Hand-over note, visit to a contract toy maker

They assemble for one large toy brand and want a small radio-controlled quadcopter for beginners to fly outdoors. The brand takes 100,000 a year and reopens the price every year. Our craft, with battery but without transmitter and charger, should cost them no more than 9 US dollars to build. They want to ask for new prices on the bought parts each year, so common types are preferred.

What they need:
- It must fit the brand's gift-box tray, 340 x 340 mm and 60 mm deep, with the rotors fitted and turned any way.
- Flying mass is at most 120 g.
- It runs on a single-cell 3.7 V supply, to suit the charger they already pack. The charger's lead has a two-pole polarised connector rated at 9 A, and the battery must fit it.
- One charge gives 0.21 h in the air at a mean draw of 11 W.
- Each rotor lifts 0.55 N at full throttle, so that beginners can climb out of trouble.
- The 2.4 GHz transmitter exists. The pilot must keep control at 40 m and still tell nose from tail, at dusk too.
- It lands on short grass, so the body needs at least 10 mm of air under it.
- It survives a 0.5 m drop, either on its feet on a hard floor or on its belly on a lawn.
- A rotor caught in grass at full throttle must not burn out a motor or the electronics.
- The owner changes the battery by hand. A broken rotor or a worn motor is changed with a small screwdriver, without soldering.

Returns hurt them more than anything, because the brand charges them back and brings them up in the price talks. How it is built, and by whom, is open.

---

## What 11 W has to lift

I plan for 100 g, or 0.98 N, so a hover takes 0.245 N from each rotor. Full throttle at 0.55 N each is 2.2 times the weight. A 0.5 m drop carries 0.1 x 9.81 x 0.5 = 0.49 J. If turf stops the belly in 5 mm, the mean force is 98 N and everything on board feels about 100 times gravity.

Rotor size decides the flight time. Four 140 mm discs need an ideal hover power of 2.5 W (0.245 N x 2.6 m/s of downwash x 4). Within 11 W the whole drive must then reach 23% efficiency. Four 65 mm rotors straight on small motors would need 5.4 W ideal, so 49% overall, which small blades and cheap motors won't give. At the other end, 160 mm rotors at 180 mm centres would just fill the box and save an eighth of the power. Their arms would be 10 mm longer and about 40% softer in bending. I take 140 mm rotors at 166 mm centres, with 26 mm between discs.

## Slow rotors, fast motors

At about 64% blade efficiency a hover takes 1.0 W per rotor, which at 3,500 rpm is 2.7 mN m. Full throttle takes about 5.9 mN m at 5,200 rpm. Brushless motors could drive that directly, but they need four three-phase bridges, 24 transistors against four. The 9 dollar aim rules them out.

An 8.5 x 20 mm coreless brushed motor gives 0.65 mN m lasting and 1.05 mN m at its peak. One spur stage of 11 to 78 teeth multiplies that by 7.09. With 87% efficiency the rotor gets 4.0 mN m lasting and 6.5 mN m peak. A hover lies well inside this, while full throttle is for bursts. The motor then turns at 36,900 rpm against its 45,000 rpm rating.

Module 0.3 puts the axes 13.35 mm apart. An 11-tooth pinion would be undercut, so it gets a profile shift of +0.4 and the gear -0.4. The contact ratio is 1.47. It falls to 1.1 if the centres spread by 0.12 mm, so one mould half forms the motor seat and the main bush bore. The gear is acetal and the pinion nylon, since unlike plastics wear each other less.

Each rotor turns on a 1.96 mm stainless shaft in two flanged sintered bronze bushes. Lift pulls the shaft's head against the lower bush. Torque goes from the gear through two flats on its sleeve into the polypropylene rotor, and one screw holds the rotor down. Gear and shaft serve both directions of turning; only the rotors need two moulds.

## One frame, closed from below

A flat plate with separate motor mounts has simple tools, but it leaves the wires bare and the gear centres to assembly. I mould tub, arms, pods, gear guard rings and canopy posts as one frame in PA6 with 30% glass, which is at least twice as stiff as ABS. At 100,000 a year a hardened two-plate mould pays. It asks for arms open below, drafted walls and no side holes.

An open channel twists easily, so a polycarbonate lens closes each arm with three screws. The same lens spreads the lamp's light, shuts the motor in and carries a soft foot. Red lenses and rotors mark the nose; the rear has clear lenses and black rotors. Both colours come from one lens mould.

The drop on the feet is worst where the arm's side steps up over the lens, at 34 mm from the middle. That corner has a 1.5 mm radius, the sides thicken inward, and a pad ties the first screw boss to the side.

## A battery that leaves by hand

The flight takes 11 W x 0.21 h = 2.31 Wh. A 680 mAh pouch of 45 x 25 x 8.5 mm holds 2.52 Wh and weighs 17 g. Under the canopy it would raise the craft, and the canopy would come off at every change. I hang it under the tub in an ABS tray, and it slides in from the tail.

The bay is 9.8 mm high: a pouch 0.3 mm over size and swollen by 8% measures 9.5 mm. An ABS roof parts it from the board's pins, with 1.1 mm between them. A sprung tongue on that roof hooks behind the pouch, and a thumb pushes it aside. The tray's floor stays 12.9 mm above the ground. Gusseted ears carry a belly landing into four frame bosses.

A hard tail-first knock may lever that hook open, the price of a catch that a thumb can work. A pouch thrown out can be pierced and catch fire, so an acetal lock gives a second hold. The owner pushes it up behind the pouch, through a plate on the tray's tail and into the roof, where its two sprung legs click over the edge. At 300 times gravity the pouch presses on it with 50 N. That bends the legs at about 32 MPa, half of what acetal yields at, and it pushes across the lock's way out, so it can't open it. A downward tug of about 8 N does. The lock's head hangs 1.2 mm below the tray. It is a loose piece, so it is yellow, to show when it is missing, and a spare goes in the box.

## Electronics and wires

The board hangs under the deck on four silicone dampers. They soften the gear mesh, at 3,500 / 60 x 78 = 4,550 Hz in a hover. They do nothing against rotor imbalance at 58 Hz, which balanced blades and the gyro's filter must handle.

A blocked motor would draw about 6 A through sockets rated at 2 A. Each motor switch therefore has its own shunt. The controller holds the current at 2 A and stops all motors after 0.2 s. Full throttle takes about 5.5 A in all, within the 9 A connector.

Motor leads run inside the arms in slotted ribs and end in plugs, so a motor is changed without solder. The plugs come up through hatches in the deck. A 31 mm aerial, a quarter wave, leans up through a hatch under the canopy. The canopy is thin formed PET, held by three soft collars.

## Building and repairing it

Bushes go in first, then the shafts. Each gear is pressed on with a 0.2 mm fork between the shaft's head and the lower bush, which sets the end play. Motors with pinions slide up from below, and bevelled teeth find the mesh. Lenses, board, plugs, battery bay, rotors and canopy follow.

A rotor comes off with one screw. For a motor, the owner takes off the canopy and the battery bay, pulls the eight plugs and lowers the board so that the motor's plug can pass, then undoes three lens screws and draws the motor down.

## Check against the brief

The model that follows still lacks changes that I ask for below, at the arms, the motors and the battery's lock. It can't be released until they are in.

- Box: met. 166 + 140 = 306 mm square and about 50 mm high, against 340 and 60 mm.
- Mass: estimated at 100 g against 120 g; to be weighed.
- Supply: met, with one 3.7 V cell. Connector: a two-pole polarised 9 A plug, still to be tried on the charger's lead.
- 0.21 h at 11 W: to be tested. It uses 92% of a new cell, so an aged one will fall short. I have to ask the buyer whether it must still last; if so, cell and bay must grow.
- 0.55 N per rotor: to be tested on a full cell, and missed on paper once the cell sags: each motor needs 36,900 / 45,000 x 3.7 + 1.4 x 0.5 = 3.7 V. It must get a faster winding.
- Control and visibility at 40 m: to be tested, also at dusk.
- Air under the body: met, 11.7 mm under the battery's lock against 10 mm.
- Drop: not met on paper with a damp frame, and to be tested. I estimate 120 MPa at the arm's step, against 170 MPa at break for plain dry PA6-GF30; the toughened grade I use stands less, above all when damp. Even the plain grade then keeps only about 110 MPa, so the step needs a thicker section, worked out for the damp toughened grade; this adds some mass. The belly landing isn't shown: ears and bosses are still to be worked out for the 98 N.
- Blocked rotor: to be tested with the final firmware.
- Battery by hand: to be tried, as the thumb has to reach the tongue past the lock's plate. Rotor by screwdriver: met. Motor by screwdriver, without solder: to be tested, as a new one goes between ribs that the first has flattened.
- Bought parts: motor, bushes, cell and lamps are common sizes; second sources are still to be confirmed.
- Cost: not costed; parts, moulds and labour have to be priced against the 9 dollars before release. Brushed motors, the one-piece frame, lens and foot moulds shared between colours, and gears common to both hands serve it.

The arms are the main compromise. I estimate a sideways resonance near 73 Hz, which the rotors cross between hover at 58 Hz and full throttle at 87 Hz. A stiffer arm would cost mass and flight time, yet it must become over 1.4 times as stiff sideways, (87 / 73)², to clear full throttle. The battery's lock helps only an owner who puts it in: without it, a hard tail-first knock may still throw the pouch out. This hazard stays open until the lock is captive and closes by itself.

design.py (build123d, millimetres) builds the pieces and their assembly, and ends with product, the parts list, where each made piece names the folder of its shop programs. Its other words: bodies: what moves as one, the first standing still; joins: how the copies of a body hold; joints: a tree, each at 0 in the pose drawn; couples: gears, screws, belts and cables; cables: drawn only; order: each copy with the way it comes from, and how far; show: about six seconds of the product at work; yearly: how many are made in a year; spec: the ratings, loads, sizes and flows of such a product; drives: what moves each axis; balances: it walks, flies, swims or balances. Part 1 of 2:

FILE: design.py
"""Toy quadcopter with four geared coreless motors. +y is the nose (red rotors); r runs from the middle along an arm."""

import math
from functools import cache

from build123d import *


# Layout
ROTOR_R = 117.5
ARMS = (45, 135, 225, 315)  # front right, front left, rear left, rear right
HANDS = (1, -1, 1, -1)  # 1 turns anticlockwise, seen from above
BLADE_ANGLES = (113.5, 61.5, 121, 41)
PARTING_Z = 26  # underside of tub and guard rings, top of pods and shaft tubes
WALL = 1.2
CRUSH = 0.1  # a crush rib stands so far into each side of what it grips
DRAFT, SHUT_OFF = math.tan(math.radians(1)), math.tan(math.radians(4))

# Spur stage
MODULE, PRESSURE_ANGLE = 0.3, 20
GEAR_TEETH, PINION_TEETH = 78, 11
PROFILE_SHIFT, DEDENDUM, BACKLASH = 0.4, 1.4, 0.08  # the backlash comes off the gear's teeth, so that the pinion's keep their full height
GEAR_LEAD_IN, PINION_LEAD_IN = 0.3, 0.7  # the tooth ends are bevelled where the pinion slides up into mesh
RATIO = GEAR_TEETH / PINION_TEETH
MOTOR_R = ROTOR_R - MODULE * (GEAR_TEETH + PINION_TEETH) / 2
GEAR_Z, GEAR_FACE, GEAR_WEB, GEAR_RECESS_D = 26.4, 2, 1.2, 20
GEAR_HOLES, GEAR_HOLE_D, GEAR_HOLE_CIRCLE, GEAR_HOLE_ANGLE = 6, 4.4, 14.4, 23
GEAR_HUB_D, GEAR_HUB_H, GEAR_BOSS_D = 5.4, 5.1, 4.2
SLEEVE_D, SLEEVE_FLATS, SLEEVE_H, SLEEVE_PLAY, SOCKET_H = 4.2, 3.5, 6.7, 0.1, 7.25  # the socket clears the gate on the sleeve's end
SLEEVE_ROOT = 0.25
PINION_Z, PINION_FACE, PINION_BORE = 26.1, 3.8, 0.98

# 8520 coreless motor
MOTOR_D, MOTOR_H, MOTOR_SHAFT_D, MOTOR_SHAFT_H = 8.5, 20, 1, 4.7
MOTOR_TOP = 25.2
KNURL_RIBS, KNURL_RIB, KNURL_L = 6, 0.03, 2.4  # on the shaft, under the pinion
MOTOR_SEAT_D, MOTOR_SEAT_H, MOTOR_LEAD_D, PINION_HOLE_D = 8.48, 3, 9, 5.2
MOTOR_RIBS, MOTOR_RIB_Z = (-105, -55, 55, 105), 9

# Rotor shaft and its sintered micro-motor bushes (2 x 4 x 3, flange 5 x 0.5)
BUSH_BORE, BUSH_D, BUSH_H, BUSH_FLANGE_D, BUSH_FLANGE_H = 2, 4, 2.5, 5, 0.5
TUBE_D, TUBE_BORE, TUBE_Z, BUSH_RIBS, RIB_LEAD_IN = 5.8, 3.98, 16.5, (0, 120, 240), 0.8
SHAFT_D, SHAFT_HEAD_D, SHAFT_HEAD_H, SHAFT_KNURL, SHAFT_GRIP_D = 1.96, 3.4, 0.8, 4.4, 1.88
SHAFT_PILOT_D, SHAFT_PILOT = 1.84, 3.2  # the shaft's end guides the gear on, and runs up into the rotor's neck as the core of the sleeve
END_PLAY = 0.2  # set by a feeler fork under the shaft's head, while the gear is pressed down onto the upper bush
SHAFT_ROOM = 0.4  # over the shaft's end in the gear's bore, so that its length doesn't set the end play
SHAFT_Z = TUBE_Z - BUSH_FLANGE_H - END_PLAY
SHAFT_H = PARTING_Z + BUSH_FLANGE_H + SHAFT_KNURL + SHAFT_PILOT - SHAFT_Z

# Rotor; heights count from the neck's lower end
ROTOR_Z = GEAR_Z + GEAR_HUB_H
ROTOR_D, HUB_D, NECK_D, HUB_H, HUB_DISC = 140, 8.4, 5.7, 9.8, 3.4
HUB_RECESS_D, HUB_RECESS = 4.5, 1.5
BLADE_LEAD, BLADE_T, BLADE_EDGE_T, BLADE_TIP_R = 4, 1, 0.75, 3
BLADE_ROOT = (13.5, -13.3, 8.6, 0.9, 1.5)  # radius, trailing edge, heights of leading and trailing edge, camber
BLADE_TIP = (ROTOR_D / 2, -6.5, 8.6, 6.9, 0.6)

# Tapping screws 1.4 and their bosses
SCREW_D, SCREW_L, SCREW_PITCH, SCREW_HEAD_D = 1.4, 5, 0.45, 2.7
FLANGE_D, FLANGE_T = 4, 0.3  # washer heads, on the rotors and the board
PILOT_D, CLEARANCE_D, BOSS_D = 1.1, 1.7, 3.2
TRAY_SCREW_D, TRAY_SCREW_L, TRAY_HEAD_D = 1.7, 6, 3.2  # the battery bay hangs on larger ones
TRAY_PILOT_D, TRAY_CLEARANCE_D, TRAY_BOSS_D = 1.35, 2.1, 3.8

# Arm: r, half width and height of the flat top, half width and height of the shoulder
ARM_ROWS = [(17, 10.3, 33.4, 13.1, 31.4), (30, 7, 33.2, 9.2, 31.2), (40, 5, 32.4, 6.9, 30.3), (50, 3.6, 30.7, 5.5, 28.7), (60, 2.7, 28.2, 4.7, 26.1),
            (70, 2.1, 25, 4.3, 22.8), (80, 1.8, 21.5, 4.1, 19.4), (90, 1.6, 18, 4.1, 16.1), (100.5, 1.5, 14.9, 4.2, 13.1)]
ARM_WALL = 1.4
ARM_EDGE = [(34, 29.6), (40, 28.9), (50, 26.9), (60, 24.2), (70, 20.9), (80, 17.5), (90, 14.3), (96, 12.7)]  # r, height of the lower edge
STEP_FILLET = 1.5  # in the corner where the arm's side steps up over the lens
STEP_WALL = ((26, 9.4), (33.5, 5.5), (42, 5.5))  # r and y of the inner face, where the sides thicken across that step
STEP_PAD_Y, STEP_PAD_R = 3, (27, 33)  # a pad ties the first screw's boss to that side: y of its flank, r of its end at the roof and at its edge
WINDOW = ((38.5, 3.9), (67, 1.35))  # r and half width at root and tip
WINDOW_CORNER, WINDOW_GAP = 1, 0.15
GUSSET = ((87, 18.4), (98, 21))  # rib from the arm's top to the pod
WIRE_CLIPS = [(36.7, -4.8, -3.1, 29.5), (76.5, -1.8, 5, 19), (87.5, -1.6, 5, 15.4)]  # cross ribs: r, y of the slot and of the rib's end, height of its edge
WIRE_CLIP_T, WIRE_SLOT, MOTOR_WIRE_D = 0.9, 0.65, 0.7  # the slot pinches both motor leads

# Pod and guard ring
POD_Z, RING_TOP, RING_D, RING_WALL = 3.2, 30.2, 28.4, 1.1
POD_ARCH = [ARM_EDGE[-1], (99, 11.4), (101, 8.6), (101.9, POD_Z)]
POD_LOW = (95.3, 102.8, 108.4, 6.1)  # r of the inboard face, the crease and the outboard face, half width at the crease
POD_HIGH = (97.4, 104.4, 110.3, 6.2)
POD_FACET = 19  # the ring meets these facets in a corner, as a blend would overhang them
POD_BEVEL = ((97.4, 27.5), (101.5, RING_TOP))
TAB_SLOT_W, TAB_SLOT_TOP = 5.2, 13
PEG_D, PEG_Y, PEG_Z = 2.4, 5.2, 15

# Tub: right half of its lower outline, from tail to nose
TUB_OUTLINE = [(0, -40.6), (10.5, -39.8), (17, -36), (19.3, -27.5), (21.1, -16), (23.8, -5.5), (25.2, 6), (24.7, 17), (21.8, 26.8), (13.5, 33.2), (0, 35.6)]
TUB_LEAN = math.tan(math.radians(4))
DECK_Z, DECK_SLOPE = 37.3, 7
DECK = Pos(0, 0, DECK_Z) * Rot(-DECK_SLOPE, 0, 0)
TAIL_ARCH = ((20.4, -30.8, 25), (17.8, -34.4, 31.6))  # half width, front end and height of the opening under the tail, at its foot and its top
SILL_ROWS, SILL_Z = [(-13, 22.8), (-5.5, 24.7), (3, 25.7), (13.5, 25.8)], 30.4  # ledge along the tub's side, from arm to arm: y, half width
HATCH_X, HATCH_Y = (3.5, 17), 15.7  # openings in the deck over the sockets, through which the plugs come up
SPRUE_HOLE_D = 4
POSTS = [(0, 27.6, 41.8), (-10.4, -30.2, 43.8), (10.4, -30.2, 43.8)]  # x, y, height of the collar's seat
POST_D, POST_H, POST_FOOT_D = 2.4, 5.5, 3.6
COLLAR_D, COLLAR_H, COLLAR_BORE = 4.6, 3, 2.1

# Canopy, on the deck: y, half width at the rim, (x, height) of wing, flank, shoulder, valley, spine wall and spine edge, height of the crown
CANOPY_T, CANOPY_GAP = 0.45, 0.15  # it rests on the posts' shoulders; the trimmed rim clears the deck
CANOPY_ROWS = [
    (-39, 10.5, (10.1, 0.5), (9.4, 0.9), (8.5, 1.1), (7.2, 1.2), (5.7, 1.3), (4, 1.4), 1.4),
    (-37.4, 14.3, (13.9, 0.9), (13, 1.6), (11.6, 1.9), (9.4, 1.8), (7.3, 2.6), (5.2, 3.2), 3.3),
    (-35, 16.5, (16.2, 1.3), (15.4, 2.7), (13.5, 3.5), (10.2, 2.8), (7.8, 4), (5.8, 5), 5.2),
    (-31, 17.8, (17.6, 2.1), (17, 4.7), (15.1, 6.3), (10.7, 3.8), (8.1, 4.9), (6, 6), 6.3),
    (-26, 18.6, (18.4, 2.7), (17.8, 5.9), (15.7, 7.9), (11.3, 5), (8.7, 5.8), (6.4, 7), 7.3),
    (-20.5, 19.3, (19.1, 2.6), (18.4, 5.7), (16.1, 7.6), (12, 5.8), (9.5, 6.9), (6.8, 8), 8.3),
    (-15, 20.5, (19.9, 1.8), (18.5, 4), (16, 6), (12.6, 6.1), (10.2, 7.8), (7.2, 8.9), 9.3),
    (-9, 22.1, (20.8, 1.4), (18.8, 2.9), (16.3, 5.5), (12.9, 6.7), (10.7, 8.9), (7.5, 10), 10.4),
    (-2, 23.6, (22.2, 1.6), (19.8, 3.6), (17.2, 7.1), (13.3, 7.7), (11.1, 10), (7.8, 11.1), 11.4),
    (5, 24.3, (23, 1.8), (20.4, 4), (17.7, 8.3), (13.5, 8.5), (11.3, 10.8), (8, 11.8), 12.1),
    (12, 24.3, (23.1, 2), (20.4, 4.2), (17.5, 8.9), (13.4, 8.8), (11.1, 10.9), (7.8, 11.9), 12.2),
    (18.5, 23.7, (22.7, 2.2), (19.9, 4.1), (16.9, 8.6), (12.8, 8.4), (10.4, 10.3), (7.2, 11.3), 11.6),
    (24, 22.4, (21.8, 2.5), (19, 3.7), (15.5, 7.5), (11.6, 7.1), (9.2, 8.4), (6.2, 9.2), 9.5),
    (28.5, 20.4, (19.9, 2.6), (17.4, 3.1), (13.8, 5.2), (10.2, 4.9), (7.8, 5.8), (5.1, 6.5), 6.8),
    (32.2, 15, (14.5, 1.3), (12.8, 1.8), (10.3, 2.3), (7.8, 2.5), (5.8, 3.2), (3.7, 3.6), 3.8),
    (34.8, 7, (6.6, 0.5), (5.9, 0.9), (5, 1.1), (4, 1.2), (2.9, 1.3), (1.7, 1.4), 1.4)]
CANOPY_HOLE_D, CANOPY_SEAT_D = 3, 5
LOUVRE_PANEL = ((-21.5, 9, 8.8), (-9, 6.8, 11.2), (3, 4.6, 12.7))  # y, half width, height
LOUVRE_W = 1.5  # cut through as vents
LOUVRES = [(-17.7, 13), (-13.4, 11.2), (-9.1, 9.4), (-4.8, 7.6), (-0.5, 5.8)]  # y, length

# Lens: r, half width at the rim, half width of the belly, height of the belly
LENS_T = 1.05
LENS_ROWS = [(34.2, 7.8, 7.3, 25.8), (42, 6.4, 6, 25.2), (50, 5.4, 5, 24), (60, 4.6, 4.2, 21.6), (70, 4.2, 3.8, 18.6), (80, 4, 3.6, 15.4), (90, 4, 3.6, 12.2)]
LENS_FLOOR = POD_Z - LENS_T
CUP_ROWS = [LENS_ROWS[-1], (91.5, 4, 3.5, 10.9), (95, 4.1, 3.4, 5.2), (96.6, 4.4, 3.6, 3), (98.5, 4.9, 4.2, LENS_FLOOR), (103.5, 5.9, 5.4, LENS_FLOOR)]
TAB_R, TAB_TOP = 108.8, 11
LENS_SCREWS = [(36.7, 4.3, 25.9), (71.5, 0, 17.8), (94.3, 0, 10)]  # r, y, height under the head; they close arm and lens into a box
LENS_BOSS_TOPS, LENS_SEAT_D = (32.2, 23.8, 15.9), 5.4
LAMP_R, LAMP_Z, LAMP_D = 33.1, 29, 3  # 3 mm lamp
FOOT_R, FOOT_D, FOOT_STEM_D, FOOT_BARB_D = 100.5, 7, 2.6, 3.3

# Control board
BOARD_W, BOARD_L, BOARD_T, BOARD_Z, BOARD_CORNER = 30, 46, 1, 27.5, 2.5
BOARD_HOLE_D, BOARD_HOLE_X, BOARD_HOLE_Y = 3.6, 10.5, 19
DAMPER_D, DAMPER_FLANGE, DAMPER_SQUEEZE = 5, 0.8, 0.1
SPIGOT_D, SPIGOT_Z, BOARD_BOSS_D = 2.8, BOARD_Z - DAMPER_FLANGE + DAMPER_SQUEEZE, 4  # the screw seats on the spigot, which passes through the damper
CORNERS = [(1, 1), (-1, 1), (-1, -1), (1, -1)]  # in the order of ARMS
MOTOR_SOCKET_AT, LAMP_SOCKET_AT = (11, 11.5), (11.5, 4)
PH = dict(pitch=2, pin=0.5, drill=0.75, length=5.9, width=4.5, height=6, offset=0.55, mated=8)  # JST PH, two poles
PICO = dict(pitch=1.25, pin=0.32, drill=0.5, length=4.25, width=3.2, height=4.2, offset=-0.45, mated=5.6)  # Molex PicoBlade, two poles
PIN_TAIL = 1.2  # all pins and leads are cropped so far under the board
SUPPLY_PAD_X, SUPPLY_PAD_Y, SUPPLY_DRILL = 1.8, -20.4, 1.1
AERIAL_PAD, AERIAL_DRILL = (-5.8, 21), 0.6
AERIAL_D, AERIAL_L, AERIAL_RISE, AERIAL_SLOPE = 0.5, 31, 2.5, 22  # a quarter wave at 2.4 GHz

# Battery and its bay
CELL_W, CELL_L, CELL_H, CELL_Y = 25, 45, 8.5, 10  # an 852543 pouch, with its protection board folded on the lead end
BAY_PLAY, BAY_H = 0.5, 9.8  # the height takes a cell that is 0.3 over size and has swollen by 8%
ROOF_Z, ROOF_T, ROOF_REAR, ROOF_LIP = 24, 1.2, -22, (2.6, 1.5)  # the roof runs on under the whole board, and its lip flares up: run, rise
ROOF_STOP_W, ROOF_STOP_GAP = 18, 0.1  # a rib that bears on the tub's nose in a belly landing
TRAY_WALL, TRAY_ROUND, TRAY_REAR, MOUTH_FLARE = 1.3, 0.5, -11.5, (1.2, 0.7)
TRAY_SCREW_X, TRAY_SCREW_Y = 20.2, (-4.5, 13)
EAR_W, EAR_GUSSET_T, EAR_GUSSET_H = 6.4, 1.1, 8
DOWEL_X, DOWEL_D = 15.8, 1.6  # two pegs on the tray's right ears locate the roof
FINGER_W, FINGER_L, FINGER_Y = 12, 13, 21.5
CATCH_T, CATCH_L, CATCH_Z, CATCH_SLOT = 1.4, 24, 14.8, 1  # a tongue beside the cell, which a thumb pushes outward
CATCH_ROOT, CATCH_ROOT_T = 8.5, 1.1  # it runs on under the roof as a rib, which narrows with the tray's left wall
CATCH_HOOK, CATCH_RAMP, CATCH_TRAVEL = 2.5, 4.3, 2.7  # the tray's left wall stops it just past release
LOCK_X, LOCK_W, LOCK_T, LOCK_BARB, LOCK_HEAD = -1.5, 7, 2, 0.3, 1.2  # the second hold, pushed up by hand behind the cell, clear of its leads
LOCK_PLATE_W, LOCK_PLATE_REAR = 11.6, -17  # the plate on the tray's tail, through which the lock passes

# Battery connector on its flying leads, and the clip under the tail in which it is stowed
SUPPLY_W, SUPPLY_T, SUPPLY_L, PLUG_L, SUPPLY_Y, SUPPLY_Z = 6, 3.6, 9, 9, -29.5, 30
CLIP_W, CLIP_T, CLIP_BARB, CLIP_STOP_X = 3, 1, 0.4, 3.5


def polygon(points):
    return Face(Wire.make_polygon(points))


def across(x, half):
    """A section square to x, from the (y, z) points of its right half."""
    return polygon([(x, y, z) for y, z in half] + [(x, -y, z) for y, z in reversed(half)])


def level(z, half):
    """A level section, from the (x, y) points of one half."""
    return polygon([(x, y, z) for x, y in half] + [(x, -y, z) for x, y in reversed(half)])


def side_block(runs, half_width):
    """A side view swept across y. Each run is a list of (x, z): two points give a line, more a curve; lines close the gaps."""
    points = [[Vector(x, -half_width, z) for x, z in run] for run in runs]
    edges = []
    for run, following in zip(points, points[1:] + points[:1]):
        if len(run) > 1:
            edges.append(Edge.make_spline(run) if len(run) > 2 else Edge.make_line(*run))
        if (run[-1] - following[0]).length > 1e-6:
            edges.append(Edge.make_line(run[-1], following[0]))
    return Solid.extrude(Face(Wire(edges)), (0, 2 * half_width, 0))


def pin(x, y, z0, z1, d0, d1=None):
    """An upright round, d0 across at z0 and d1 at z1."""
    base = Plane((x, y, z0))
    return Solid.make_cylinder(d0 / 2, z1 - z0, base) if d1 in (None, d0) else Solid.make_cone(d0 / 2, d1 / 2, z1 - z0, base)


def block(x0, x1, y0, y1, z0, z1, grow=0):
    """A box whose top is larger than its bottom by grow on each side."""
    rings = [[(x0 - g, y0 - g, z), (x1 + g, y0 - g, z), (x1 + g, y1 + g, z), (x0 - g, y1 + g, z)] for z, g in ((z0, 0), (z1, grow))]
    return faceted(*rings)


def faceted(low, high):
    """The solid between two polygons with parallel or coplanar edges: all its faces are flat."""
    sides = [polygon([low[k - 1], low[k], high[k], high[k - 1]]) for k in range(len(low))]
    return Solid(Shell([polygon(low), polygon(high), *sides])).fix()


def turned(profile):
    """(radius, z) points turned about z."""
    return Solid.revolve(polygon([(r, 0, z) for r, z in profile]), 360, Axis.Z)


def crush_ribs(d, angles, mouth, end):
    """Sharp ribs without draft along a bore for a round of diameter d, with a lead-in at the height of their mouth."""
    lead, tip = mouth + math.copysign(RIB_LEAD_IN, end - mouth), d / 2 - CRUSH
    sections = [[(x, 0, z), (x + 0.6, 0.4, z), (x + 0.6, -0.4, z)] for x, z in ((tip + 0.45, mouth), (tip, lead), (tip, end))]
    rib = faceted(*sections[:2]).fuse(faceted(*sections[1:]))
    return [Rot(0, 0, angle) * rib for angle in angles]


def on_arms(shape):
    return [Rot(0, 0, angle) * shape for angle in ARMS]


def deck_height(y):
    return DECK_Z - y * math.tan(math.radians(DECK_SLOPE))


def above_deck(drop=0):
    return DECK * block(-60, 60, -60, 60, -drop, 40)


# Frame

def arm_loft(wall):
    """The arm's outside, or with a wall its channel; both run on below the lower edge."""
    sections = []
    for r, top, top_z, side, side_z in ARM_ROWS:
        skirt = 8 + wall
        sections.append(across(r - wall * (r < 20), [(top - 0.42 * wall, top_z - 1.05 * wall), (side - wall, side_z - 0.45 * wall), (side - wall + 1.5 * DRAFT * skirt, side_z - skirt)]))
    return Solid.make_loft([s.outer_wire() for s in sections])


def under_arm(tail, half_width):
    """All that lies below the arm's lower edge and the pod's arch; tail carries that line on."""
    (r, z), step = ARM_EDGE[0], ARM_EDGE[0][0] - 0.3
    under = side_block([[(0, PARTING_Z), (step, PARTING_Z)], ARM_EDGE, POD_ARCH, *[[p] for p in tail], [(tail[-1][0], -20), (0, -20)]], half_width)
    return under.fillet(STEP_FILLET, under.edges().sort_by_distance((r, 0, z))[:1])


@cache
def under_frame(reach=115):
    """All that lies below the frame's parting line."""
    crease = [(POD_LOW[1] - 0.05, POD_Z), (POD_HIGH[1] - 0.05, PARTING_Z), (2 * reach, PARTING_Z)]
    with BuildPart() as quarter:
        add(Rot(0, 0, 45) * under_arm(crease, reach))
        add(block(0, reach, 0, reach, -20, 60), mode=Mode.INTERSECT)
    with BuildPart() as under:
        with PolarLocations(0, 4):
            add(quarter.part)
        add(faceted(*[[(-x, y - 20, z), (x, y - 20, z), (x, y, z), (-x, y, z)] for x, y, z in TAIL_ARCH]))
    return under.part


@cache
def tub_body(wall):
    """The tub under its sloping deck, or with a wall the room in it."""
    ring = [Vector(p) for p in TUB_OUTLINE + [(-x, y) for x, y in reversed(TUB_OUTLINE[1:-1])]]
    inward = [Vector(0, 0, 1).cross((ring[(k + 1) % len(ring)] - p).normalized() + (p - ring[k - 1]).normalized()).normalized() for k, p in enumerate(ring)]
    rims = [Wire([Edge.make_spline([p + n * (wall + (z - PARTING_Z) * TUB_LEAN) + Vector(0, 0, z) for p, n in zip(ring, inward)], periodic=True, parameters=list(range(len(ring) + 1)))])
            for z in (PARTING_Z - 2 - wall, 46)]
    with BuildPart() as tub:
        add(Solid.make_loft(rims, ruled=True))
        add(above_deck(wall), mode=Mode.SUBTRACT)
    return tub.part


@cache
def tub_sills():
    """The arms' bevelled shoulders run on along both sides of the tub."""
    with BuildPart() as sills:
        loft([polygon([(x + 0.1, y, PARTING_Z - 1), (x, y, SILL_Z), (x - 1.8, y, SILL_Z + 1.3), (x - 1.8, y, PARTING_Z - 1)]) for y, x in SILL_ROWS])
        mirror(about=Plane.YZ)
    return sills.solids()


def pod_ring(z, inboard, crease, outboard, half):
    slant = math.tan(math.radians(POD_FACET))
    side = [(inboard, half - (crease - inboard) * slant), (crease, half), (outboard, half - (outboard - crease) * slant)]
    return [(x, -y, z) for x, y in side] + [(x, y, z) for x, y in reversed(side)]


def pod_pocket(z, inboard, end, half):
    """The pocket that cores the pod inboard of the motor."""
    narrow = half - (end - inboard) * math.tan(math.radians(POD_FACET))
    return [(inboard, -narrow, z), (end, -half, z), (end, half, z), (inboard, narrow, z)]


def window_outline(inset, tip=WINDOW[1][0]):
    (r0, w0), (r1, w1) = WINDOW
    with BuildSketch() as outline:
        half = w0 + (w1 - w0) * (tip - r0) / (r1 - r0)
        Polygon((r0 + inset, inset - w0), (tip - inset, inset - half), (tip - inset, half - inset), (r0 + inset, w0 - inset), align=None)
        fillet(outline.vertices(), max(WINDOW_CORNER - inset, 0.5))
    return outline.face()


@cache
def arm_skin():
    """Arm and the rib that ties it to the pod."""
    (r0, z0), (r1, z1) = GUSSET
    with BuildPart() as arm:
        add(arm_loft(0))
        loft([across(r0, [(1, z0), (1.1, z0 - 0.4)]), across(r1 + 0.6, [(1, z1), (1.35, 15)])], ruled=True)
    return arm.part


@cache
def arm_head():
    """Motor pod, guard ring, shaft tube and guard pegs, before the pod is bored."""
    inboard, crease, outboard, half = POD_HIGH
    rise, ring = RING_TOP - PARTING_Z, RING_D / 2
    lean = 1.5 * DRAFT * rise
    (r0, z0), (r1, z1) = POD_BEVEL
    with BuildPart() as guard:
        add(pin(ROTOR_R, 0, PARTING_Z, RING_TOP, RING_D, RING_D - 2 * lean))
        add(faceted(pod_ring(PARTING_Z, *POD_HIGH), pod_ring(RING_TOP, inboard + 0.35, crease, outboard, half - lean)))
        add(pin(ROTOR_R, 0, PARTING_Z, RING_TOP, 2 * (ring - RING_WALL - lean), 2 * (ring - RING_WALL)), mode=Mode.SUBTRACT)
        add(faceted(pod_ring(PARTING_Z, inboard + 1.6, crease + 1, outboard, half - 1.1), pod_ring(RING_TOP, inboard + 1.5, crease + 1, outboard, half - 1)), mode=Mode.SUBTRACT)
        add(side_block([[(r0 - 1.5, z0 - 1), (r1 + 1.5, z1 + 1)], [(r0 - 1.5, z1 + 1)]], 10), mode=Mode.SUBTRACT)
    with BuildPart() as flare:
        loft([level(22, [(105, 4.6), (108.6, 3.4)]), level(PARTING_Z, [(104.8, 6), (109, 11.9)])], ruled=True)
        add(pin(ROTOR_R, 0, 20, RING_TOP, RING_D - 0.5, RING_D + 0.2), mode=Mode.INTERSECT)
    with BuildPart() as head:
        add(faceted(pod_ring(POD_Z, *POD_LOW), pod_ring(PARTING_Z, *POD_HIGH)))
        add(side_block([[(90, POD_ARCH[0][1]), POD_ARCH[0]], POD_ARCH, [(POD_ARCH[-1][0], 0), (90, 0)]], 10), mode=Mode.SUBTRACT)
        add([guard.part, flare.part])
        add(block(outboard - 1.5, ROTOR_R, -1, 1, 19.5, PARTING_Z, 0.12))  # web to the tube
        add(pin(ROTOR_R, 0, TUBE_Z, PARTING_Z, TUBE_D, TUBE_D + 0.3))
        add(block(ROTOR_R - 0.5, ROTOR_R + 0.5, -PEG_Y, PEG_Y, 20, PARTING_Z, 0.1))
        add([pin(ROTOR_R, y, PEG_Z, PARTING_Z, PEG_D - 0.2, PEG_D + 0.2) for y in (-PEG_Y, PEG_Y)])
    return head.part


def step_stiffeners():
    """The thicker sides and the pad, which carry a landing across the step at the arm's root."""
    edge, (_, _, roof, outside, _), boss = ARM_EDGE[0][1], ARM_ROWS[0], LENS_SCREWS[0][0]
    plan = [*STEP_WALL, (STEP_WALL[-1][0], outside), (STEP_WALL[0][0], outside)]
    side = faceted(*[[(r, y + DRAFT * (edge - z), z) for r, y in plan] for z in (POD_Z, roof)])
    levels = ((STEP_PAD_R[1], STEP_PAD_Y, edge), (STEP_PAD_R[0], STEP_PAD_Y - DRAFT * (roof - edge), roof))
    pad = faceted(*[[(r, y, z), (boss, y, z), (boss, outside, z), (r, outside, z)] for r, y, z in levels])
    return [side, side.mirror(Plane.XZ), pad]


@cache
def arm_room():
    """Wire channel, ribbed motor seat and slot for the lens's tab in one arm, all open below."""
    seat, lead = MOTOR_SEAT_D / 2, MOTOR_LEAD_D / 2
    bore = [(0, 0), (lead, 0), (seat + 0.05, MOTOR_TOP - MOTOR_SEAT_H - 0.4), (seat, MOTOR_TOP - MOTOR_SEAT_H), (seat, MOTOR_TOP), (PINION_HOLE_D / 2, MOTOR_TOP), (PINION_HOLE_D / 2, PARTING_Z), (0, PARTING_Z)]
    with BuildPart() as room:
        add(arm_loft(ARM_WALL))
        add(step_stiffeners(), mode=Mode.SUBTRACT)
        add(Pos(MOTOR_R, 0, 0) * turned(bore))
        add(faceted(pod_pocket(POD_Z, POD_LOW[0] + WALL, 102.3, 4.7), pod_pocket(MOTOR_TOP - 0.4, POD_HIGH[0] + WALL, 101.9, 4.1)))
        add(block(MOTOR_R, 112, -TAB_SLOT_W / 2 - 0.2, TAB_SLOT_W / 2 + 0.2, 0, TAB_SLOT_TOP, -0.2))
        with Locations((MOTOR_R, 0, 0)):
            add(crush_ribs(MOTOR_D, MOTOR_RIBS, MOTOR_RIB_Z, MOTOR_TOP), mode=Mode.SUBTRACT)
    return room.part


def tube_bores():
    """The ribbed bore for both bushes, which the mould's core forms with the motor's seat, and its upper mouth."""
    r, lead, split = TUBE_BORE / 2, 0.25, PARTING_Z - RIB_LEAD_IN
    bore = turned([(0, TUBE_Z), (r + lead, TUBE_Z), (r, TUBE_Z + lead), (r, split), (0, split)]).cut(*crush_ribs(BUSH_D, BUSH_RIBS, TUBE_Z, split))
    mouth = turned([(0, split), (r, split), (r, PARTING_Z - lead), (r + lead, PARTING_Z), (0, PARTING_Z)]).cut(*crush_ribs(BUSH_D, BUSH_RIBS, PARTING_Z, split - 1))
    return [on_arms(Pos(ROTOR_R, 0, 0) * shape) for shape in (bore, mouth)]


TRAY_SCREWS = [(s * TRAY_SCREW_X, y) for y in TRAY_SCREW_Y for s in (1, -1)]
ROOF_TOP, TRAY_SCREW_Z = ROOF_Z + ROOF_T, ROOF_Z - TRAY_WALL


def lens_bosses():
    """Three in each arm."""
    return [pin(r, y, z + LENS_T, top, BOSS_D, BOSS_D + 2 * DRAFT * (top - z - LENS_T)) for (r, y, z), top in zip(LENS_SCREWS, LENS_BOSS_TOPS)]


@cache
def wire_clips():
    """Slotted cross ribs in an arm's channel, which hold the motor's leads clear of lens and screws while the lens goes on."""
    with BuildPart() as clips:
        add([block(r - WIRE_CLIP_T / 2, r + WIRE_CLIP_T / 2, -9, end, z, z + 4, 0.05) for r, _, end, z in WIRE_CLIPS])
        add(arm_loft(ARM_WALL / 2), mode=Mode.INTERSECT)
        for r, y, _, z in WIRE_CLIPS:
            add(Pos(0, y, 0) * Solid.extrude(across(r - 1, [(WIRE_SLOT / 2 + 0.25, z), (WIRE_SLOT / 2, z + 0.35), (WIRE_SLOT / 2 - 0.04, z + 4)]), (2, 0, 0)), mode=Mode.SUBTRACT)
    return clips.solids()


def tray_bosses():
    """The battery bay's roof bears on them; the rear ones are tied to the tub's wall."""
    bosses = []
    for x, y in TRAY_SCREWS:
        top = deck_height(y) - WALL / 2
        bosses.append(pin(x, y, ROOF_TOP, top, TRAY_BOSS_D, TRAY_BOSS_D + 2 * DRAFT * (top - ROOF_TOP)))
        if y < 0:
            bosses.append(block(*sorted((x, x + math.copysign(3.2, x))), y - 0.6, y + 0.6, PARTING_Z + 0.3, top, 0.1) & tub_body(WALL / 2))
    return bosses


def board_bosses():
    """Each has a shoulder for the damper and a spigot for the screw."""
    shoulder, spigot, boss = BOARD_Z + BOARD_T + DAMPER_FLANGE - DAMPER_SQUEEZE, SPIGOT_D / 2, BOARD_BOSS_D / 2
    bosses = []
    for sx, sy in CORNERS:
        top = deck_height(sy * BOARD_HOLE_Y) - WALL / 2
        profile = [(0, SPIGOT_Z), (spigot - 0.2, SPIGOT_Z), (spigot, SPIGOT_Z + 0.3), (spigot, shoulder), (boss, shoulder), (boss + DRAFT * (top - shoulder), top), (0, top)]
        bosses.append(Pos(sx * BOARD_HOLE_X, sy * BOARD_HOLE_Y, 0) * turned(profile))
    return bosses


CLIP_SEAT = SUPPLY_Z - SUPPLY_W / 2  # the stowed socket lies on the barbs


def clip_ring(z, half):
    """A level section through the clip; its ends lean, so that the mould shuts there."""
    x = CLIP_W / 2 + SHUT_OFF * (z - CLIP_SEAT)
    return [(-x, SUPPLY_Y - half, z), (x, SUPPLY_Y - half, z), (x, SUPPLY_Y + half, z), (-x, SUPPLY_Y + half, z)]


def clip_window():
    """The room between the clip's fingers, from their barbs up through the deck."""
    half, top = SUPPLY_T / 2, deck_height(SUPPLY_Y) + 1
    rings = [clip_ring(CLIP_SEAT - CLIP_BARB, half - CLIP_BARB), clip_ring(CLIP_SEAT, half), clip_ring(top, half + 0.6 * DRAFT * (top - CLIP_SEAT))]
    return faceted(*rings[:2]).fuse(faceted(*rings[1:]))


def supply_clip():
    """Two sprung fingers and two stops under the tail's deck: the connector snaps up between them, and a light tug frees it."""
    half, top, crest = SUPPLY_T / 2, deck_height(SUPPLY_Y) - WALL / 2, CLIP_SEAT - CLIP_BARB
    tip = crest - 2 * CLIP_BARB
    with BuildPart() as clip:
        add(faceted(clip_ring(tip, half + CLIP_T), clip_ring(top, half + CLIP_T + DRAFT * (top - tip))))
        add(faceted(clip_ring(tip, half + 0.2), clip_ring(crest, half - CLIP_BARB)), mode=Mode.SUBTRACT)  # lead-in
        with GridLocations(2 * CLIP_STOP_X + CLIP_T, 0, 2, 1):
            add(block(-CLIP_T / 2, CLIP_T / 2, SUPPLY_Y - half, SUPPLY_Y + half, CLIP_SEAT + SUPPLY_W + 0.1, top, 0.1))
    return clip.solids()


def frame_bosses():
    """Screw bosses, wire clips, the connector's clip, a stop behind each lamp's flange, and the keel under the deck that leads the melt."""
    keel = DECK * block(-2.6, 2.6, -21, 21, -WALL - 0.9, -WALL / 2, 0.6)
    lamp_stop = block(LAMP_R - 1.2, LAMP_R - 0.2, -1.5, 1.5, LAMP_Z + 0.7, LAMP_Z + 3.2, 0.05)
    in_arms = [copy for shape in (*lens_bosses(), *wire_clips(), lamp_stop) for copy in on_arms(shape)]
    return [*in_arms, *tray_bosses(), *board_bosses(), *supply_clip(), keel]


def frame_pilots():
    """Pilot holes for the screws, and the cores of the posts."""
    lens = [copy for r, y, z in LENS_SCREWS for copy in on_arms(pin(r, y, z + LENS_T, z + SCREW_L + 0.6, PILOT_D))]
    board = [pin(sx * BOARD_HOLE_X, sy * BOARD_HOLE_Y, SPIGOT_Z, SPIGOT_Z + SCREW_L + 0.6, PILOT_D) for sx, sy in CORNERS]
    tray = [pin(x, y, ROOF_TOP, TRAY_SCREW_Z + TRAY_SCREW_L + 0.6, TRAY_PILOT_D) for x, y in TRAY_SCREWS]
    return lens + board + tray + [pin(x, y, deck_height(y) - 2 * WALL, seat - CANOPY_T - WALL, 1.6, 1.4) for x, y, seat in POSTS]


def frame_wells():
    """They core the tall bosses of the tray and the board from the deck."""
    tray = [(x, y, TRAY_SCREW_Z + TRAY_SCREW_L) for x, y in TRAY_SCREWS]
    board = [(sx * BOARD_HOLE_X, -BOARD_HOLE_Y, SPIGOT_Z + SCREW_L) for sx in (-1, 1)]
    return [pin(x, y, tip + 0.6 + WALL, deck_height(y) + 1, 1.8, 2.2) for x, y, tip in tray + board]


def frame_posts():
    posts = []
    for x, y, seat in POSTS:
        shoulder, foot, r = seat - CANOPY_T, deck_height(y) - WALL / 2, POST_D / 2
        posts.append(Pos(x, y, 0) * turned([(0, foot), (POST_FOOT_D / 2 + 0.12, foot), (POST_FOOT_D / 2, shoulder), (r, shoulder), (r, seat + COLLAR_H), (r - 0.05, seat + POST_H - 0.4), (r - 0.4, seat + POST_H), (0, seat + POST_H)]))
    return posts


def frame_windows():
    """The lens windows in the arms, and the hatches in the deck."""
    (r0, _), (r1, _) = WINDOW
    with BuildPart() as window:
        extrude(Pos(0, 0, 20) * window_outline(0), 16)
        add(side_block([[(r0 - 1, 30.6), (r1 + 1, 23.9)], [(r1 + 1, 19), (r0 - 1, 19)]], 6), mode=Mode.SUBTRACT)
    with BuildPart() as hatches:
        with BuildSketch(Plane.XY.offset(32)):
            with GridLocations(sum(HATCH_X), 0, 2, 1):
                RectangleRounded(HATCH_X[1] - HATCH_X[0], 2 * HATCH_Y, 1.5)
        extrude(amount=10)
    return on_arms(window.part) + hatches.solids()


def make_frame():
    with BuildPart() as frame:
        add([tub_body(0), *tub_sills(), *on_arms(arm_skin())])
        add(under_frame(), mode=Mode.SUBTRACT)
        add(on_arms(arm_head()))
        add([tub_body(WALL), *on_arms(arm_room()), *sum(tube_bores(), [])], mode=Mode.SUBTRACT)
        add(frame_bosses() + frame_posts())
        add(frame_pilots() + frame_wells() + frame_windows() + [clip_window()], mode=Mode.SUBTRACT)
        with Locations((0, 0, DECK_Z)):
            Cylinder(SPRUE_HOLE_D / 2, 6, mode=Mode.SUBTRACT)  # drilled where the sprue stood
    return frame.part


# Canopy

def blend(points, steps):
    """A smooth curve through points, as so many steps from each to the next."""
    pad = [points[0] * 2 - points[1], *points, points[-1] * 2 - points[-2]]
    return [b + ((c - a) * t + (a * 2 - b * 5 + c * 4 - d) * t * t + (b * 3 - a - c * 3 + d) * t ** 3) / 2
            for a, b, c, d in zip(pad, pad[1:], pad[2:], pad[3:]) for t in (k / steps for k in range(steps))] + [points[-1]]


@cache
def canopy_loft(wall):
    """The canopy's outside, or with a wall the face that lay on the tool; it runs on below the rim."""
    below, halves = -1.6, []
    for y, w, *points, crown in CANOPY_ROWS:
        halves.append([Vector(w + 0.35, y, below), Vector(w, y, 0), *(Vector(x, y, h) for x, h in points), Vector(0, y, crown)])
    for end, way in ((0, -1), (-1, 1)):
        skirt = [Vector(p.X * 0.93, p.Y + way * 1.1, p.Z - halves[end][-1].Z + below) for p in halves[end]]
        halves.insert(len(halves) * (way > 0), skirt)
    rows = [blend(half + [Vector(-p.X, p.Y, p.Z) for p in reversed(half[:-1])], 2) for half in halves]
    skin = Face.make_surface_from_array_of_points([blend(line, 2) for line in zip(*rows)], tol=0.05, min_deg=3, max_deg=3)
    if wall:
        spots = [k / 90 for k in range(91)]
        inward = -math.copysign(wall, skin.normal_at(0.5, 0.5).Z)
        skin = Face.make_surface_from_array_of_points([[skin.position_at(u, v) + skin.normal_at(u, v) * inward for v in spots] for u in spots], tol=0.03, min_deg=3, max_deg=3)
    return Solid.extrude(skin, (0, 0, -20))


@cache
def canopy_body(wall, rim=CANOPY_GAP):
    """The loft with the raised louvre panel and a level seat for each collar, down to the rim."""
    (y0, w0, h0), (y1, _, h1), (y2, w2, h2) = LOUVRE_PANEL
    with BuildPart() as panel:
        loft([polygon([(s * (w - wall + g), y + e * (g - wall), z) for s, w, y, e in ((-1, w0, y0, -1), (1, w0, y0, -1), (1, w2, y2, 1), (-1, w2, y2, 1))]) for z, g in ((3, 1.8), (14, -0.6))], ruled=True)
        crown = [Wire([Edge.make_three_point_arc((-12, y, h - wall - 1.5), (0, y, h - wall), (12, y, h - wall - 1.5)), *Wire.make_polygon([(12, y, h - wall - 1.5), (12, y, 0), (-12, y, 0), (-12, y, h - wall - 1.5)], close=False).edges()])
                 for y, h in ((y0 - 3, h0 - 0.6), (y1, h1), (y2 + 3, h2 + 0.3))]
        add(Solid.make_loft(crown), mode=Mode.INTERSECT)
    with BuildPart() as body:
        add(canopy_loft(wall))
        add(panel.part)
        (x, y, seat), d = POSTS[0], CANOPY_SEAT_D - 1.7 * wall
        add(DECK.inverse() * pin(x, y, deck_height(y) - wall, seat - wall, d + 0.35 * (seat - deck_height(y)), d))  # the nose falls away under the front collar
        for x, y, seat in POSTS:
            add(DECK.inverse() * pin(x, y, seat - wall, seat + 4, CANOPY_SEAT_D + 0.4 + 1.7 * wall, CANOPY_SEAT_D + 2.8 + 1.7 * wall), mode=Mode.SUBTRACT)
        add(block(-40, 40, -50, 50, -30, rim), mode=Mode.SUBTRACT)
    return body.part


def canopy_holes():
    """Where the posts pass, in the canopy's own plane."""
    return [(DECK.inverse() * Pos(x, y, seat - CANOPY_T / 2)).position for x, y, seat in POSTS]


def make_canopy():
    with BuildPart() as canopy:
        add(canopy_body(0))
        add(canopy_body(CANOPY_T), mode=Mode.SUBTRACT)
        with BuildSketch():
            for y, length in LOUVRES:
                with Locations((0, y)):
                    SlotOverall(length, LOUVRE_W)
            with Locations(*[(p.X, p.Y) for p in canopy_holes()]):
                Circle(CANOPY_HOLE_D / 2)
        extrude(amount=20, mode=Mode.SUBTRACT)
    return canopy.part


def make_collar():
    bore, r = COLLAR_BORE / 2, COLLAR_D / 2
    with BuildPart() as collar:
        with BuildSketch(Plane.XZ):
            Polygon((bore + 0.3, 0), (r, 0), (r - 0.1, COLLAR_H - 0.5), (r - 0.5, COLLAR_H), (bore, COLLAR_H), (bore, 0.3), align=None)
        revolve(axis=Axis.Z)
    return collar.part


# Lens and foot

def trough_section(r, rim, belly, z, wall, top):
    edge = 0.9 - 0.5 * wall
    return across(r, [(rim - wall, top), (belly - wall, z + wall + edge), (belly - wall - edge, z + wall)])


@cache
def under_lens():
    return under_arm([(125, POD_Z)], 20)


@cache
def lens_body(wall):
    """The strip under the arm and the cup under the motor, or with a wall their hollow; both run on above the rim."""
    strip = [trough_section(r + wall * (r == LENS_ROWS[0][0]), rim, belly, z, wall, z + 4.6 + wall) for r, rim, belly, z in LENS_ROWS]
    top = LENS_ROWS[-1][3] + 4.6 + wall
    steep = (0, 0.7, 0.9, 0.6, 0.2, 1.5)
    cup = [trough_section(r + wall * k, rim, belly, z - wall * 0.4 * (0.5 < k < 1), wall, top) for (r, rim, belly, z), k in zip(CUP_ROWS, steep)]
    with BuildPart() as body:
        loft(strip)
        loft(cup, ruled=True)
    return body.part


def light_bar(wall):
    """The ridge that fills the arm's window, or with a wall the pocket that cores it from below."""
    tip = WINDOW[1][0] - 7 * bool(wall)
    tops = [(r, z + 0.05 - 1.05 * wall) for r, _, z, _, _ in ARM_ROWS[1:7]]
    floor = [(r, z + (-1 if wall else LENS_T / 2)) for r, _, _, z in LENS_ROWS[4::-1]]
    with BuildPart() as bar:
        extrude(Pos(0, 0, 17) * window_outline(WINDOW_GAP + wall - 0.1, tip), 17, taper=0.6)
        add(side_block([tops, floor], 6), mode=Mode.INTERSECT)
    return bar.part


def lens_pad():
    """The level seat for the middle screw, in the sloping belly."""
    r, y, z = LENS_SCREWS[1]
    return pin(r, y, z, z + 1.6, LENS_SEAT_D)


@cache
def lens_fittings():
    """What stands in the lens: light bar, lamp cradle, screw seats, motor pad and tab."""
    (r0, y0, z0), _, (r1, y1, z1) = LENS_SCREWS
    start, half = LENS_ROWS[0][0], TAB_SLOT_W / 2 - 0.2
    with BuildPart() as cradle:
        add(block(start + 0.1, start + 2.4, -2.5, 2.5, LENS_ROWS[0][3] + 0.5, LAMP_Z + 1.2, -0.05))
    with BuildPart() as seat:
        add(pin(r1, y1, 2, z1 + LENS_T, LENS_SEAT_D, LENS_SEAT_D - 0.3))
        add(lens_body(LENS_T / 2), mode=Mode.INTERSECT)
    return [light_bar(0), cradle.part, seat.part, lens_pad(), pin(r0, y0, z0 + 0.3, z0 + LENS_T, BOSS_D + 0.6),
            block(MOTOR_R + 1, MOTOR_R + 2.2, -half + 0.3, half - 0.3, POD_Z, MOTOR_TOP - MOTOR_H, -0.04),
            block(TAB_R, TAB_R + 1.2, -half, half, POD_Z, TAB_TOP, -0.09)]


def lens_tail():
    """The strap under the motor, with its rounded heel."""
    half = TAB_SLOT_W / 2 - 0.2
    with BuildPart() as tail:
        add(block(CUP_ROWS[-1][0] - 1, TAB_R + 1.2, -half, half, LENS_FLOOR, POD_Z))
        fillet(tail.edges().filter_by(Axis.Y).group_by(Axis.X)[-1].sort_by(Axis.Z)[0], 1)
    return tail.part


def lens_pockets():
    """What is cored from below: the light bar, screw holes and the foot's hole."""
    holes = [Pos(r, y, 0) * turned([(0, z - 7), (SCREW_HEAD_D / 2 + 0.3, z - 7), (SCREW_HEAD_D / 2 + 0.2, z), (CLEARANCE_D / 2, z), (CLEARANCE_D / 2, z + LENS_T), (0, z + LENS_T)]) for r, y, z in LENS_SCREWS]
    return [light_bar(LENS_T), *holes, pin(FOOT_R, 0, 0, POD_Z, FOOT_STEM_D)]


def lens_reliefs():
    """What is cored from above: room for the lamp and the frame's bosses."""
    with BuildPart() as lamp:
        with BuildSketch(Plane.YZ.offset(LENS_ROWS[0][0] - 1)):
            with Locations((0, LAMP_Z)):
                Circle(LAMP_D / 2 - 0.03)
                Polygon((-LAMP_D / 2 + 0.03, 0), (LAMP_D / 2 - 0.03, 0), (LAMP_D / 2 + 0.05, 3), (-LAMP_D / 2 - 0.05, 3), align=None)
        extrude(amount=4)
    return [lamp.part, *[pin(r, y, z + LENS_T, z + 7, BOSS_D + 0.3, BOSS_D + 0.6) for r, y, z in LENS_SCREWS]]


def make_lens():
    with BuildPart() as lens:
        add(lens_body(0))
        add(under_lens(), mode=Mode.INTERSECT)
        add(lens_body(LENS_T), mode=Mode.SUBTRACT)
        add([lens_tail(), *lens_fittings()])
        add(lens_pockets(), mode=Mode.SUBTRACT)
        add(lens_reliefs(), mode=Mode.SUBTRACT)
    return lens.part


def make_foot():
    stem, barb = FOOT_STEM_D / 2 + 0.03, FOOT_BARB_D / 2
    with BuildPart() as foot:
        with BuildSketch(Plane.XZ) as profile:
            Polygon((0, 0), (FOOT_D / 2, 0), (FOOT_D / 2, LENS_FLOOR), (stem, LENS_FLOOR), (stem, POD_Z), (barb, POD_Z), (barb, POD_Z + 0.3), (stem - 0.4, POD_Z + 1.4), (0, POD_Z + 1.4), align=None)
            fillet(profile.vertices().group_by(Axis.X)[-1].sort_by(Axis.Y)[0], 1.8)
        revolve(axis=Axis.Z)
    return foot.part


# Drive

def gear_outline(teeth, shift, backlash):
    """Involute teeth, the first on +x."""
    alpha = math.radians(PRESSURE_ANGLE)
    pitch = MODULE * teeth / 2
    base, tip, root = pitch * math.cos(alpha), pitch + MODULE * (1 + shift), pitch - MODULE * (DEDENDUM - shift)
    thick = MODULE * (math.pi / 2 + 2 * shift * math.tan(alpha)) - backlash
    involute = lambda a: math.tan(a) - a
    half = lambda r: thick / (2 * pitch) + involute(alpha) - involute(math.acos(min(base / r, 1)))
    at = lambda r, a: Vector(r * math.cos(a), r * math.sin(a))
    low = max(base, root)
    radii, edges = (low, (low + tip) / 2, tip), []
    for k in range(teeth):
        a, b = 2 * math.pi * k / teeth, 2 * math.pi * (k + 1) / teeth
        edges += [Edge.make_three_point_arc(*[at(r, a + s * half(r)) for r in radii]) for s in (-1, 1)]
        edges.append(Edge.make_line(at(tip, a - half(tip)), at(tip, a + half(tip))))
        gap = at(low, a + half(low)), at(low, b - half(low))
        edges.append(Edge.make_three_point_arc(gap[0], at(root, (a + b) / 2), gap[1]) if low > root else Edge.make_line(*gap))
    return Face(Wire(edges))


def sleeve_outline(play):
    with BuildSketch() as outline:
        Circle((SLEEVE_D + play) / 2)
        Rectangle(2 * SLEEVE_D, SLEEVE_FLATS + play, mode=Mode.INTERSECT)
    return outline.face()


def tooth_bevel(teeth, shift, z, depth):
    """What is taken off the ends of the teeth at height z: nothing at their roots, and depth at their tips."""
    root, whole = MODULE * (teeth / 2 + shift - DEDENDUM), MODULE * (1 + DEDENDUM)
    return turned([(root + 0.1, z), (root + 2 * whole - 0.1, z), (root + 2 * whole - 0.1, z + 2 * depth)])


def gear_bore():
    floor, r = PARTING_Z + BUSH_FLANGE_H - GEAR_Z, SHAFT_GRIP_D / 2
    shoulder = floor + SHAFT_KNURL + SHAFT_PILOT + SHAFT_ROOM
    return turned([(0, floor), (r + 0.3, floor), (r, floor + 0.3), (r, shoulder), (0, shoulder)])

def make_gear():
    floor, top = PARTING_Z + BUSH_FLANGE_H - GEAR_Z, GEAR_HUB_H + SLEEVE_H
    with BuildPart() as gear:
        extrude(gear_outline(GEAR_TEETH, -PROFILE_SHIFT, BACKLASH), GEAR_FACE, dir=(0, 0, 1))
        add(tooth_bevel(GEAR_TEETH, -PROFILE_SHIFT, 0, GEAR_LEAD_IN), mode=Mode.SUBTRACT)
        add(pin(0, 0, 0, GEAR_FACE - GEAR_WEB, GEAR_RECESS_D + 0.2, GEAR_RECESS_D), mode=Mode.SUBTRACT)
        with BuildSketch(Plane.XZ):
            with BuildLine():
                hub = GEAR_HUB_D / 2
                RadiusArc((hub + 1.5, GEAR_FACE), (hub + 0.05, GEAR_FACE + 1.4), 1.5)
                Polyline((hub + 0.05, GEAR_FACE + 1.4), (hub, GEAR_HUB_H), (0, GEAR_HUB_H), (0, floor), (GEAR_BOSS_D / 2, floor), (GEAR_BOSS_D / 2 + 0.1, GEAR_FACE - 0.5), (hub + 1.5, GEAR_FACE))
            make_face()
        revolve(axis=Axis.Z)
        extrude(Pos(0, 0, GEAR_HUB_H) * sleeve_outline(0), SLEEVE_H)
        chamfer(gear.edges().group_by(Axis.Z)[-1], 0.3)
        fillet(gear.faces().filter_by(Plane.XY).sort_by(Axis.Z)[-2].inner_wires()[0].edges(), SLEEVE_ROOT)
        with PolarLocations(GEAR_HOLE_CIRCLE / 2, GEAR_HOLES, GEAR_HOLE_ANGLE):
            Cylinder(GEAR_HOLE_D / 2, 2 * GEAR_HUB_H, mode=Mode.SUBTRACT)
        add([gear_bore(), pin(0, 0, floor, top, PILOT_D)], mode=Mode.SUBTRACT)
    return gear.part


def make_pinion():
    r = PINION_BORE / 2
    with BuildPart() as pinion:
        extrude(gear_outline(PINION_TEETH, PROFILE_SHIFT, 0), PINION_FACE, dir=(0, 0, 1))
        add(tooth_bevel(PINION_TEETH, PROFILE_SHIFT, PINION_FACE, -PINION_LEAD_IN), mode=Mode.SUBTRACT)
        add(turned([(0, 0), (r + 0.25, 0), (r, 0.3), (r, PINION_FACE), (0, PINION_FACE)]), mode=Mode.SUBTRACT)
    return pinion.part


def make_shaft():
    r, head, pilot, step = SHAFT_D / 2, SHAFT_HEAD_D / 2, SHAFT_PILOT_D / 2, SHAFT_H - SHAFT_PILOT
    with BuildPart() as shaft:  # the knurl under the gear is rolled but not drawn
        with BuildSketch(Plane.XZ):
            Polygon((0, -SHAFT_HEAD_H), (head - 0.2, -SHAFT_HEAD_H), (head, 0.2 - SHAFT_HEAD_H), (head, 0), (r, 0), (r, step - 0.2), (pilot, step), (pilot, SHAFT_H - 0.3), (pilot - 0.1, SHAFT_H), (0, SHAFT_H), align=None)
        revolve(axis=Axis.Z)
    return shaft.part


def make_bush():
    """The flange stands on z = 0, the body points down."""
    bore, r = BUSH_BORE / 2, BUSH_D / 2
    with BuildPart() as bush:
        with BuildSketch(Plane.XZ):
            Polygon((bore + 0.15, BUSH_FLANGE_H), (bore, BUSH_FLANGE_H - 0.15), (bore, 0.15 - BUSH_H), (bore + 0.15, -BUSH_H), (r - 0.3, -BUSH_H), (r, 0.3 - BUSH_H), (r, 0),
                    (BUSH_FLANGE_D / 2, 0), (BUSH_FLANGE_D / 2, BUSH_FLANGE_H), align=None)
        revolve(axis=Axis.Z)
    return bush.part


def blade_line(r, side, spots):
    """Points of the blade's section at radius r, from the leading edge (0) to the trailing edge (1): upper face 1, middle 0, lower face -1."""
    t = (r - BLADE_ROOT[0]) / (BLADE_TIP[0] - BLADE_ROOT[0])
    _, trail, high, low, camber = (a + (b - a) * t for a, b in zip(BLADE_ROOT, BLADE_TIP))
    points = []
    for s in spots:
        bow = 4 * s * (1 - s)
        slope = (low - high + camber * (4 - 8 * s)) / (trail - BLADE_LEAD)
        thick = (BLADE_EDGE_T + (BLADE_T - BLADE_EDGE_T) * bow) * math.hypot(1, slope)
        points.append(Vector(r, BLADE_LEAD + (trail - BLADE_LEAD) * s, high + (low - high) * s + camber * bow + side * thick / 2))
    return points


def rotor_bore():
    """The socket for the gear's sleeve."""
    with BuildPart() as bore:
        extrude(sleeve_outline(SLEEVE_PLAY), SOCKET_H)
        loft([sleeve_outline(SLEEVE_PLAY + 2 * SLEEVE_ROOT), Pos(0, 0, 0.4) * sleeve_outline(SLEEVE_PLAY)], ruled=True)  # lead-in, clear of the sleeve's rounded root
    return bore.part


def rotor_recess():
    floor = HUB_H - HUB_RECESS
    return turned([(0, SOCKET_H), (CLEARANCE_D / 2, SOCKET_H), (CLEARANCE_D / 2, floor), (HUB_RECESS_D / 2 - 0.1, floor), (HUB_RECESS_D / 2, HUB_H), (0, HUB_H)])


def make_rotor_ccw():
    hub, neck, spots = HUB_D / 2, NECK_D / 2, (-0.06, 0.2, 0.5, 0.8, 1.06)
    sections = []
    for r in (-1, BLADE_TIP[0] + 1):
        upper, lower = blade_line(r, 1, spots), blade_line(r, -1, spots)
        sections.append(Face(Wire([Edge.make_spline(upper, parameters=spots), Edge.make_line(upper[-1], lower[-1]), Edge.make_spline(lower, parameters=spots), Edge.make_line(lower[0], upper[0])])))
    with BuildPart() as blade:
        loft(sections, ruled=True)
        with BuildSketch(Plane.XY.offset(-2)) as plan:
            Polygon((0, BLADE_LEAD), (0, 0), (3, -2), BLADE_ROOT[:2], BLADE_TIP[:2], (BLADE_TIP[0], BLADE_LEAD), align=None)
            fillet(plan.vertices().group_by(Axis.X)[-1], BLADE_TIP_R)
            fillet(plan.vertices().sort_by(Axis.Y)[0], 1)
        extrude(amount=HUB_H + 4, dir=(0, 0, 1), mode=Mode.INTERSECT)
    with BuildPart() as rotor:
        with BuildSketch(Plane.XZ):
            Polygon((0, 0), (neck, 0), (neck + 0.1, HUB_H - HUB_DISC - 0.6), (hub - 0.05, HUB_H - HUB_DISC + 0.4), (hub, HUB_H - 1.6), (hub - 0.03, HUB_H - 0.3), (hub - 0.3, HUB_H), (0, HUB_H), align=None)
        revolve(axis=Axis.Z)
        with PolarLocations(0, 2):
            add(blade.part)
        add([rotor_bore(), rotor_recess()], mode=Mode.SUBTRACT)
    return rotor.part


def make_rotor_cw():
    with BuildPart() as rotor:
        add(make_rotor_ccw())
        mirror(about=Plane.XZ, mode=Mode.REPLACE)
    return rotor.part


def make_motor():
    """Can and end cap; the shaft leaves the face at z = 0."""
    with BuildPart() as motor:
        Cylinder(MOTOR_D / 2, MOTOR_H, align=(Align.CENTER, Align.CENTER, Align.MAX))
        chamfer(motor.edges().filter_by(GeomType.CIRCLE), 0.3)
        add(pin(0, 0, 0, 0.5, 3))
        add(pin(0, 0, 2 - MOTOR_H, 0.5, MOTOR_SHAFT_D + 0.04), mode=Mode.SUBTRACT)
    return motor.part


def make_armature():
    """Only the shaft of the motor's turning part is drawn."""
    with BuildPart() as armature:
        add(pin(0, 0, 2 - MOTOR_H, MOTOR_SHAFT_H, MOTOR_SHAFT_D))
        chamfer(armature.edges().sort_by(Axis.Z)[-1], 0.1)
        with BuildSketch(Plane.XY.offset(MOTOR_SHAFT_H - KNURL_L - 0.8)):
            with PolarLocations(MOTOR_SHAFT_D / 2 - KNURL_RIB, KNURL_RIBS):
                RegularPolygon(2 * KNURL_RIB, 4)
        extrude(amount=KNURL_L)
    return armature.part


# Board, battery and tray

def socket_places(at):
    """One for each arm; the poles lie along y."""
    return [Pos(sx * at[0], sy * at[1], 0) * Rot(0, 0, 90 * sx) for sx, sy in CORNERS]


def poles(kind):
    return [Pos(s * kind["pitch"] / 2, 0, 0) for s in (-1, 1)]


def make_board():
    with BuildPart() as board:
        with BuildSketch():
            RectangleRounded(BOARD_W, BOARD_L, BOARD_CORNER)
            with GridLocations(2 * BOARD_HOLE_X, 2 * BOARD_HOLE_Y, 2, 2):
                Circle(BOARD_HOLE_D / 2, mode=Mode.SUBTRACT)
            for kind, at in ((PH, MOTOR_SOCKET_AT), (PICO, LAMP_SOCKET_AT)):
                with Locations(*[place * pole for place in socket_places(at) for pole in poles(kind)]):
                    Circle(kind["drill"] / 2, mode=Mode.SUBTRACT)
            with Locations((-SUPPLY_PAD_X, SUPPLY_PAD_Y), (SUPPLY_PAD_X, SUPPLY_PAD_Y)):
                Circle(SUPPLY_DRILL / 2, mode=Mode.SUBTRACT)
            with Locations(AERIAL_PAD):
                Circle(AERIAL_DRILL / 2, mode=Mode.SUBTRACT)
        extrude(amount=BOARD_T)
    return board.part


def plug_nose(kind, z0, z1):
    """The keyed part of a plug that enters its socket."""
    x, y, mid = kind["length"] / 2 - 0.5, kind["width"] / 2 - 0.5, -kind["offset"]
    return [block(-x, x, mid - y, mid + y, z0, z1), block(-0.4, 0.4, mid + y, mid + y + 0.5, z0, z1)]


def make_socket(kind):
    with BuildPart() as socket:
        with Locations((0, -kind["offset"], 0)):
            Box(kind["length"], kind["width"], kind["height"], align=(Align.CENTER, Align.CENTER, Align.MIN))
        add(plug_nose(kind, 1.5, kind["height"]), mode=Mode.SUBTRACT)
        with Locations(*poles(kind)):
            add(pin(0, 0, -BOARD_T - PIN_TAIL, kind["height"] - 1.2, kind["pin"]))
    return socket.part


def make_plug(kind):
    with BuildPart() as plug:
        add(plug_nose(kind, 1.5, kind["height"]))
        with Locations((0, -kind["offset"], kind["height"])):
            Box(kind["length"], kind["width"] - 1, kind["mated"] - kind["height"], align=(Align.CENTER, Align.CENTER, Align.MIN))
        with Locations(*poles(kind)):
            add(pin(0, 0, 1.5, kind["height"] - 1, kind["pin"]), mode=Mode.SUBTRACT)
    return plug.part


def make_aerial():
    """It rises from its pad and leans back through the deck's hatch."""
    run, slope = AERIAL_L - AERIAL_RISE, math.radians(AERIAL_SLOPE)
    with BuildPart() as aerial:
        with BuildLine(Plane.YZ):
            FilletPolyline((0, -BOARD_T - 0.5), (0, AERIAL_RISE), (-run * math.cos(slope), AERIAL_RISE + run * math.sin(slope)), radius=3 * AERIAL_D)
        with BuildSketch(Plane.XY.offset(-BOARD_T - 0.5)):
            Circle(AERIAL_D / 2)
        sweep()
    return aerial.part


def make_damper():
    bore, waist, r, top = SPIGOT_D / 2, BOARD_HOLE_D / 2, DAMPER_D / 2, BOARD_T + DAMPER_FLANGE
    with BuildPart() as damper:
        with BuildSketch(Plane.XZ):
            Polygon((bore, -DAMPER_FLANGE), (r - 0.3, -DAMPER_FLANGE), (r, 0), (waist, 0), (waist, BOARD_T), (r, BOARD_T), (r - 0.3, top), (bore, top), align=None)
        revolve(axis=Axis.Z)
    return damper.part


def make_battery():
    with BuildPart() as cell:
        Box(CELL_W, CELL_L, CELL_H, align=(Align.CENTER, Align.CENTER, Align.MIN))
        fillet(cell.edges().filter_by(Axis.Y), 1.5)
    return cell.part
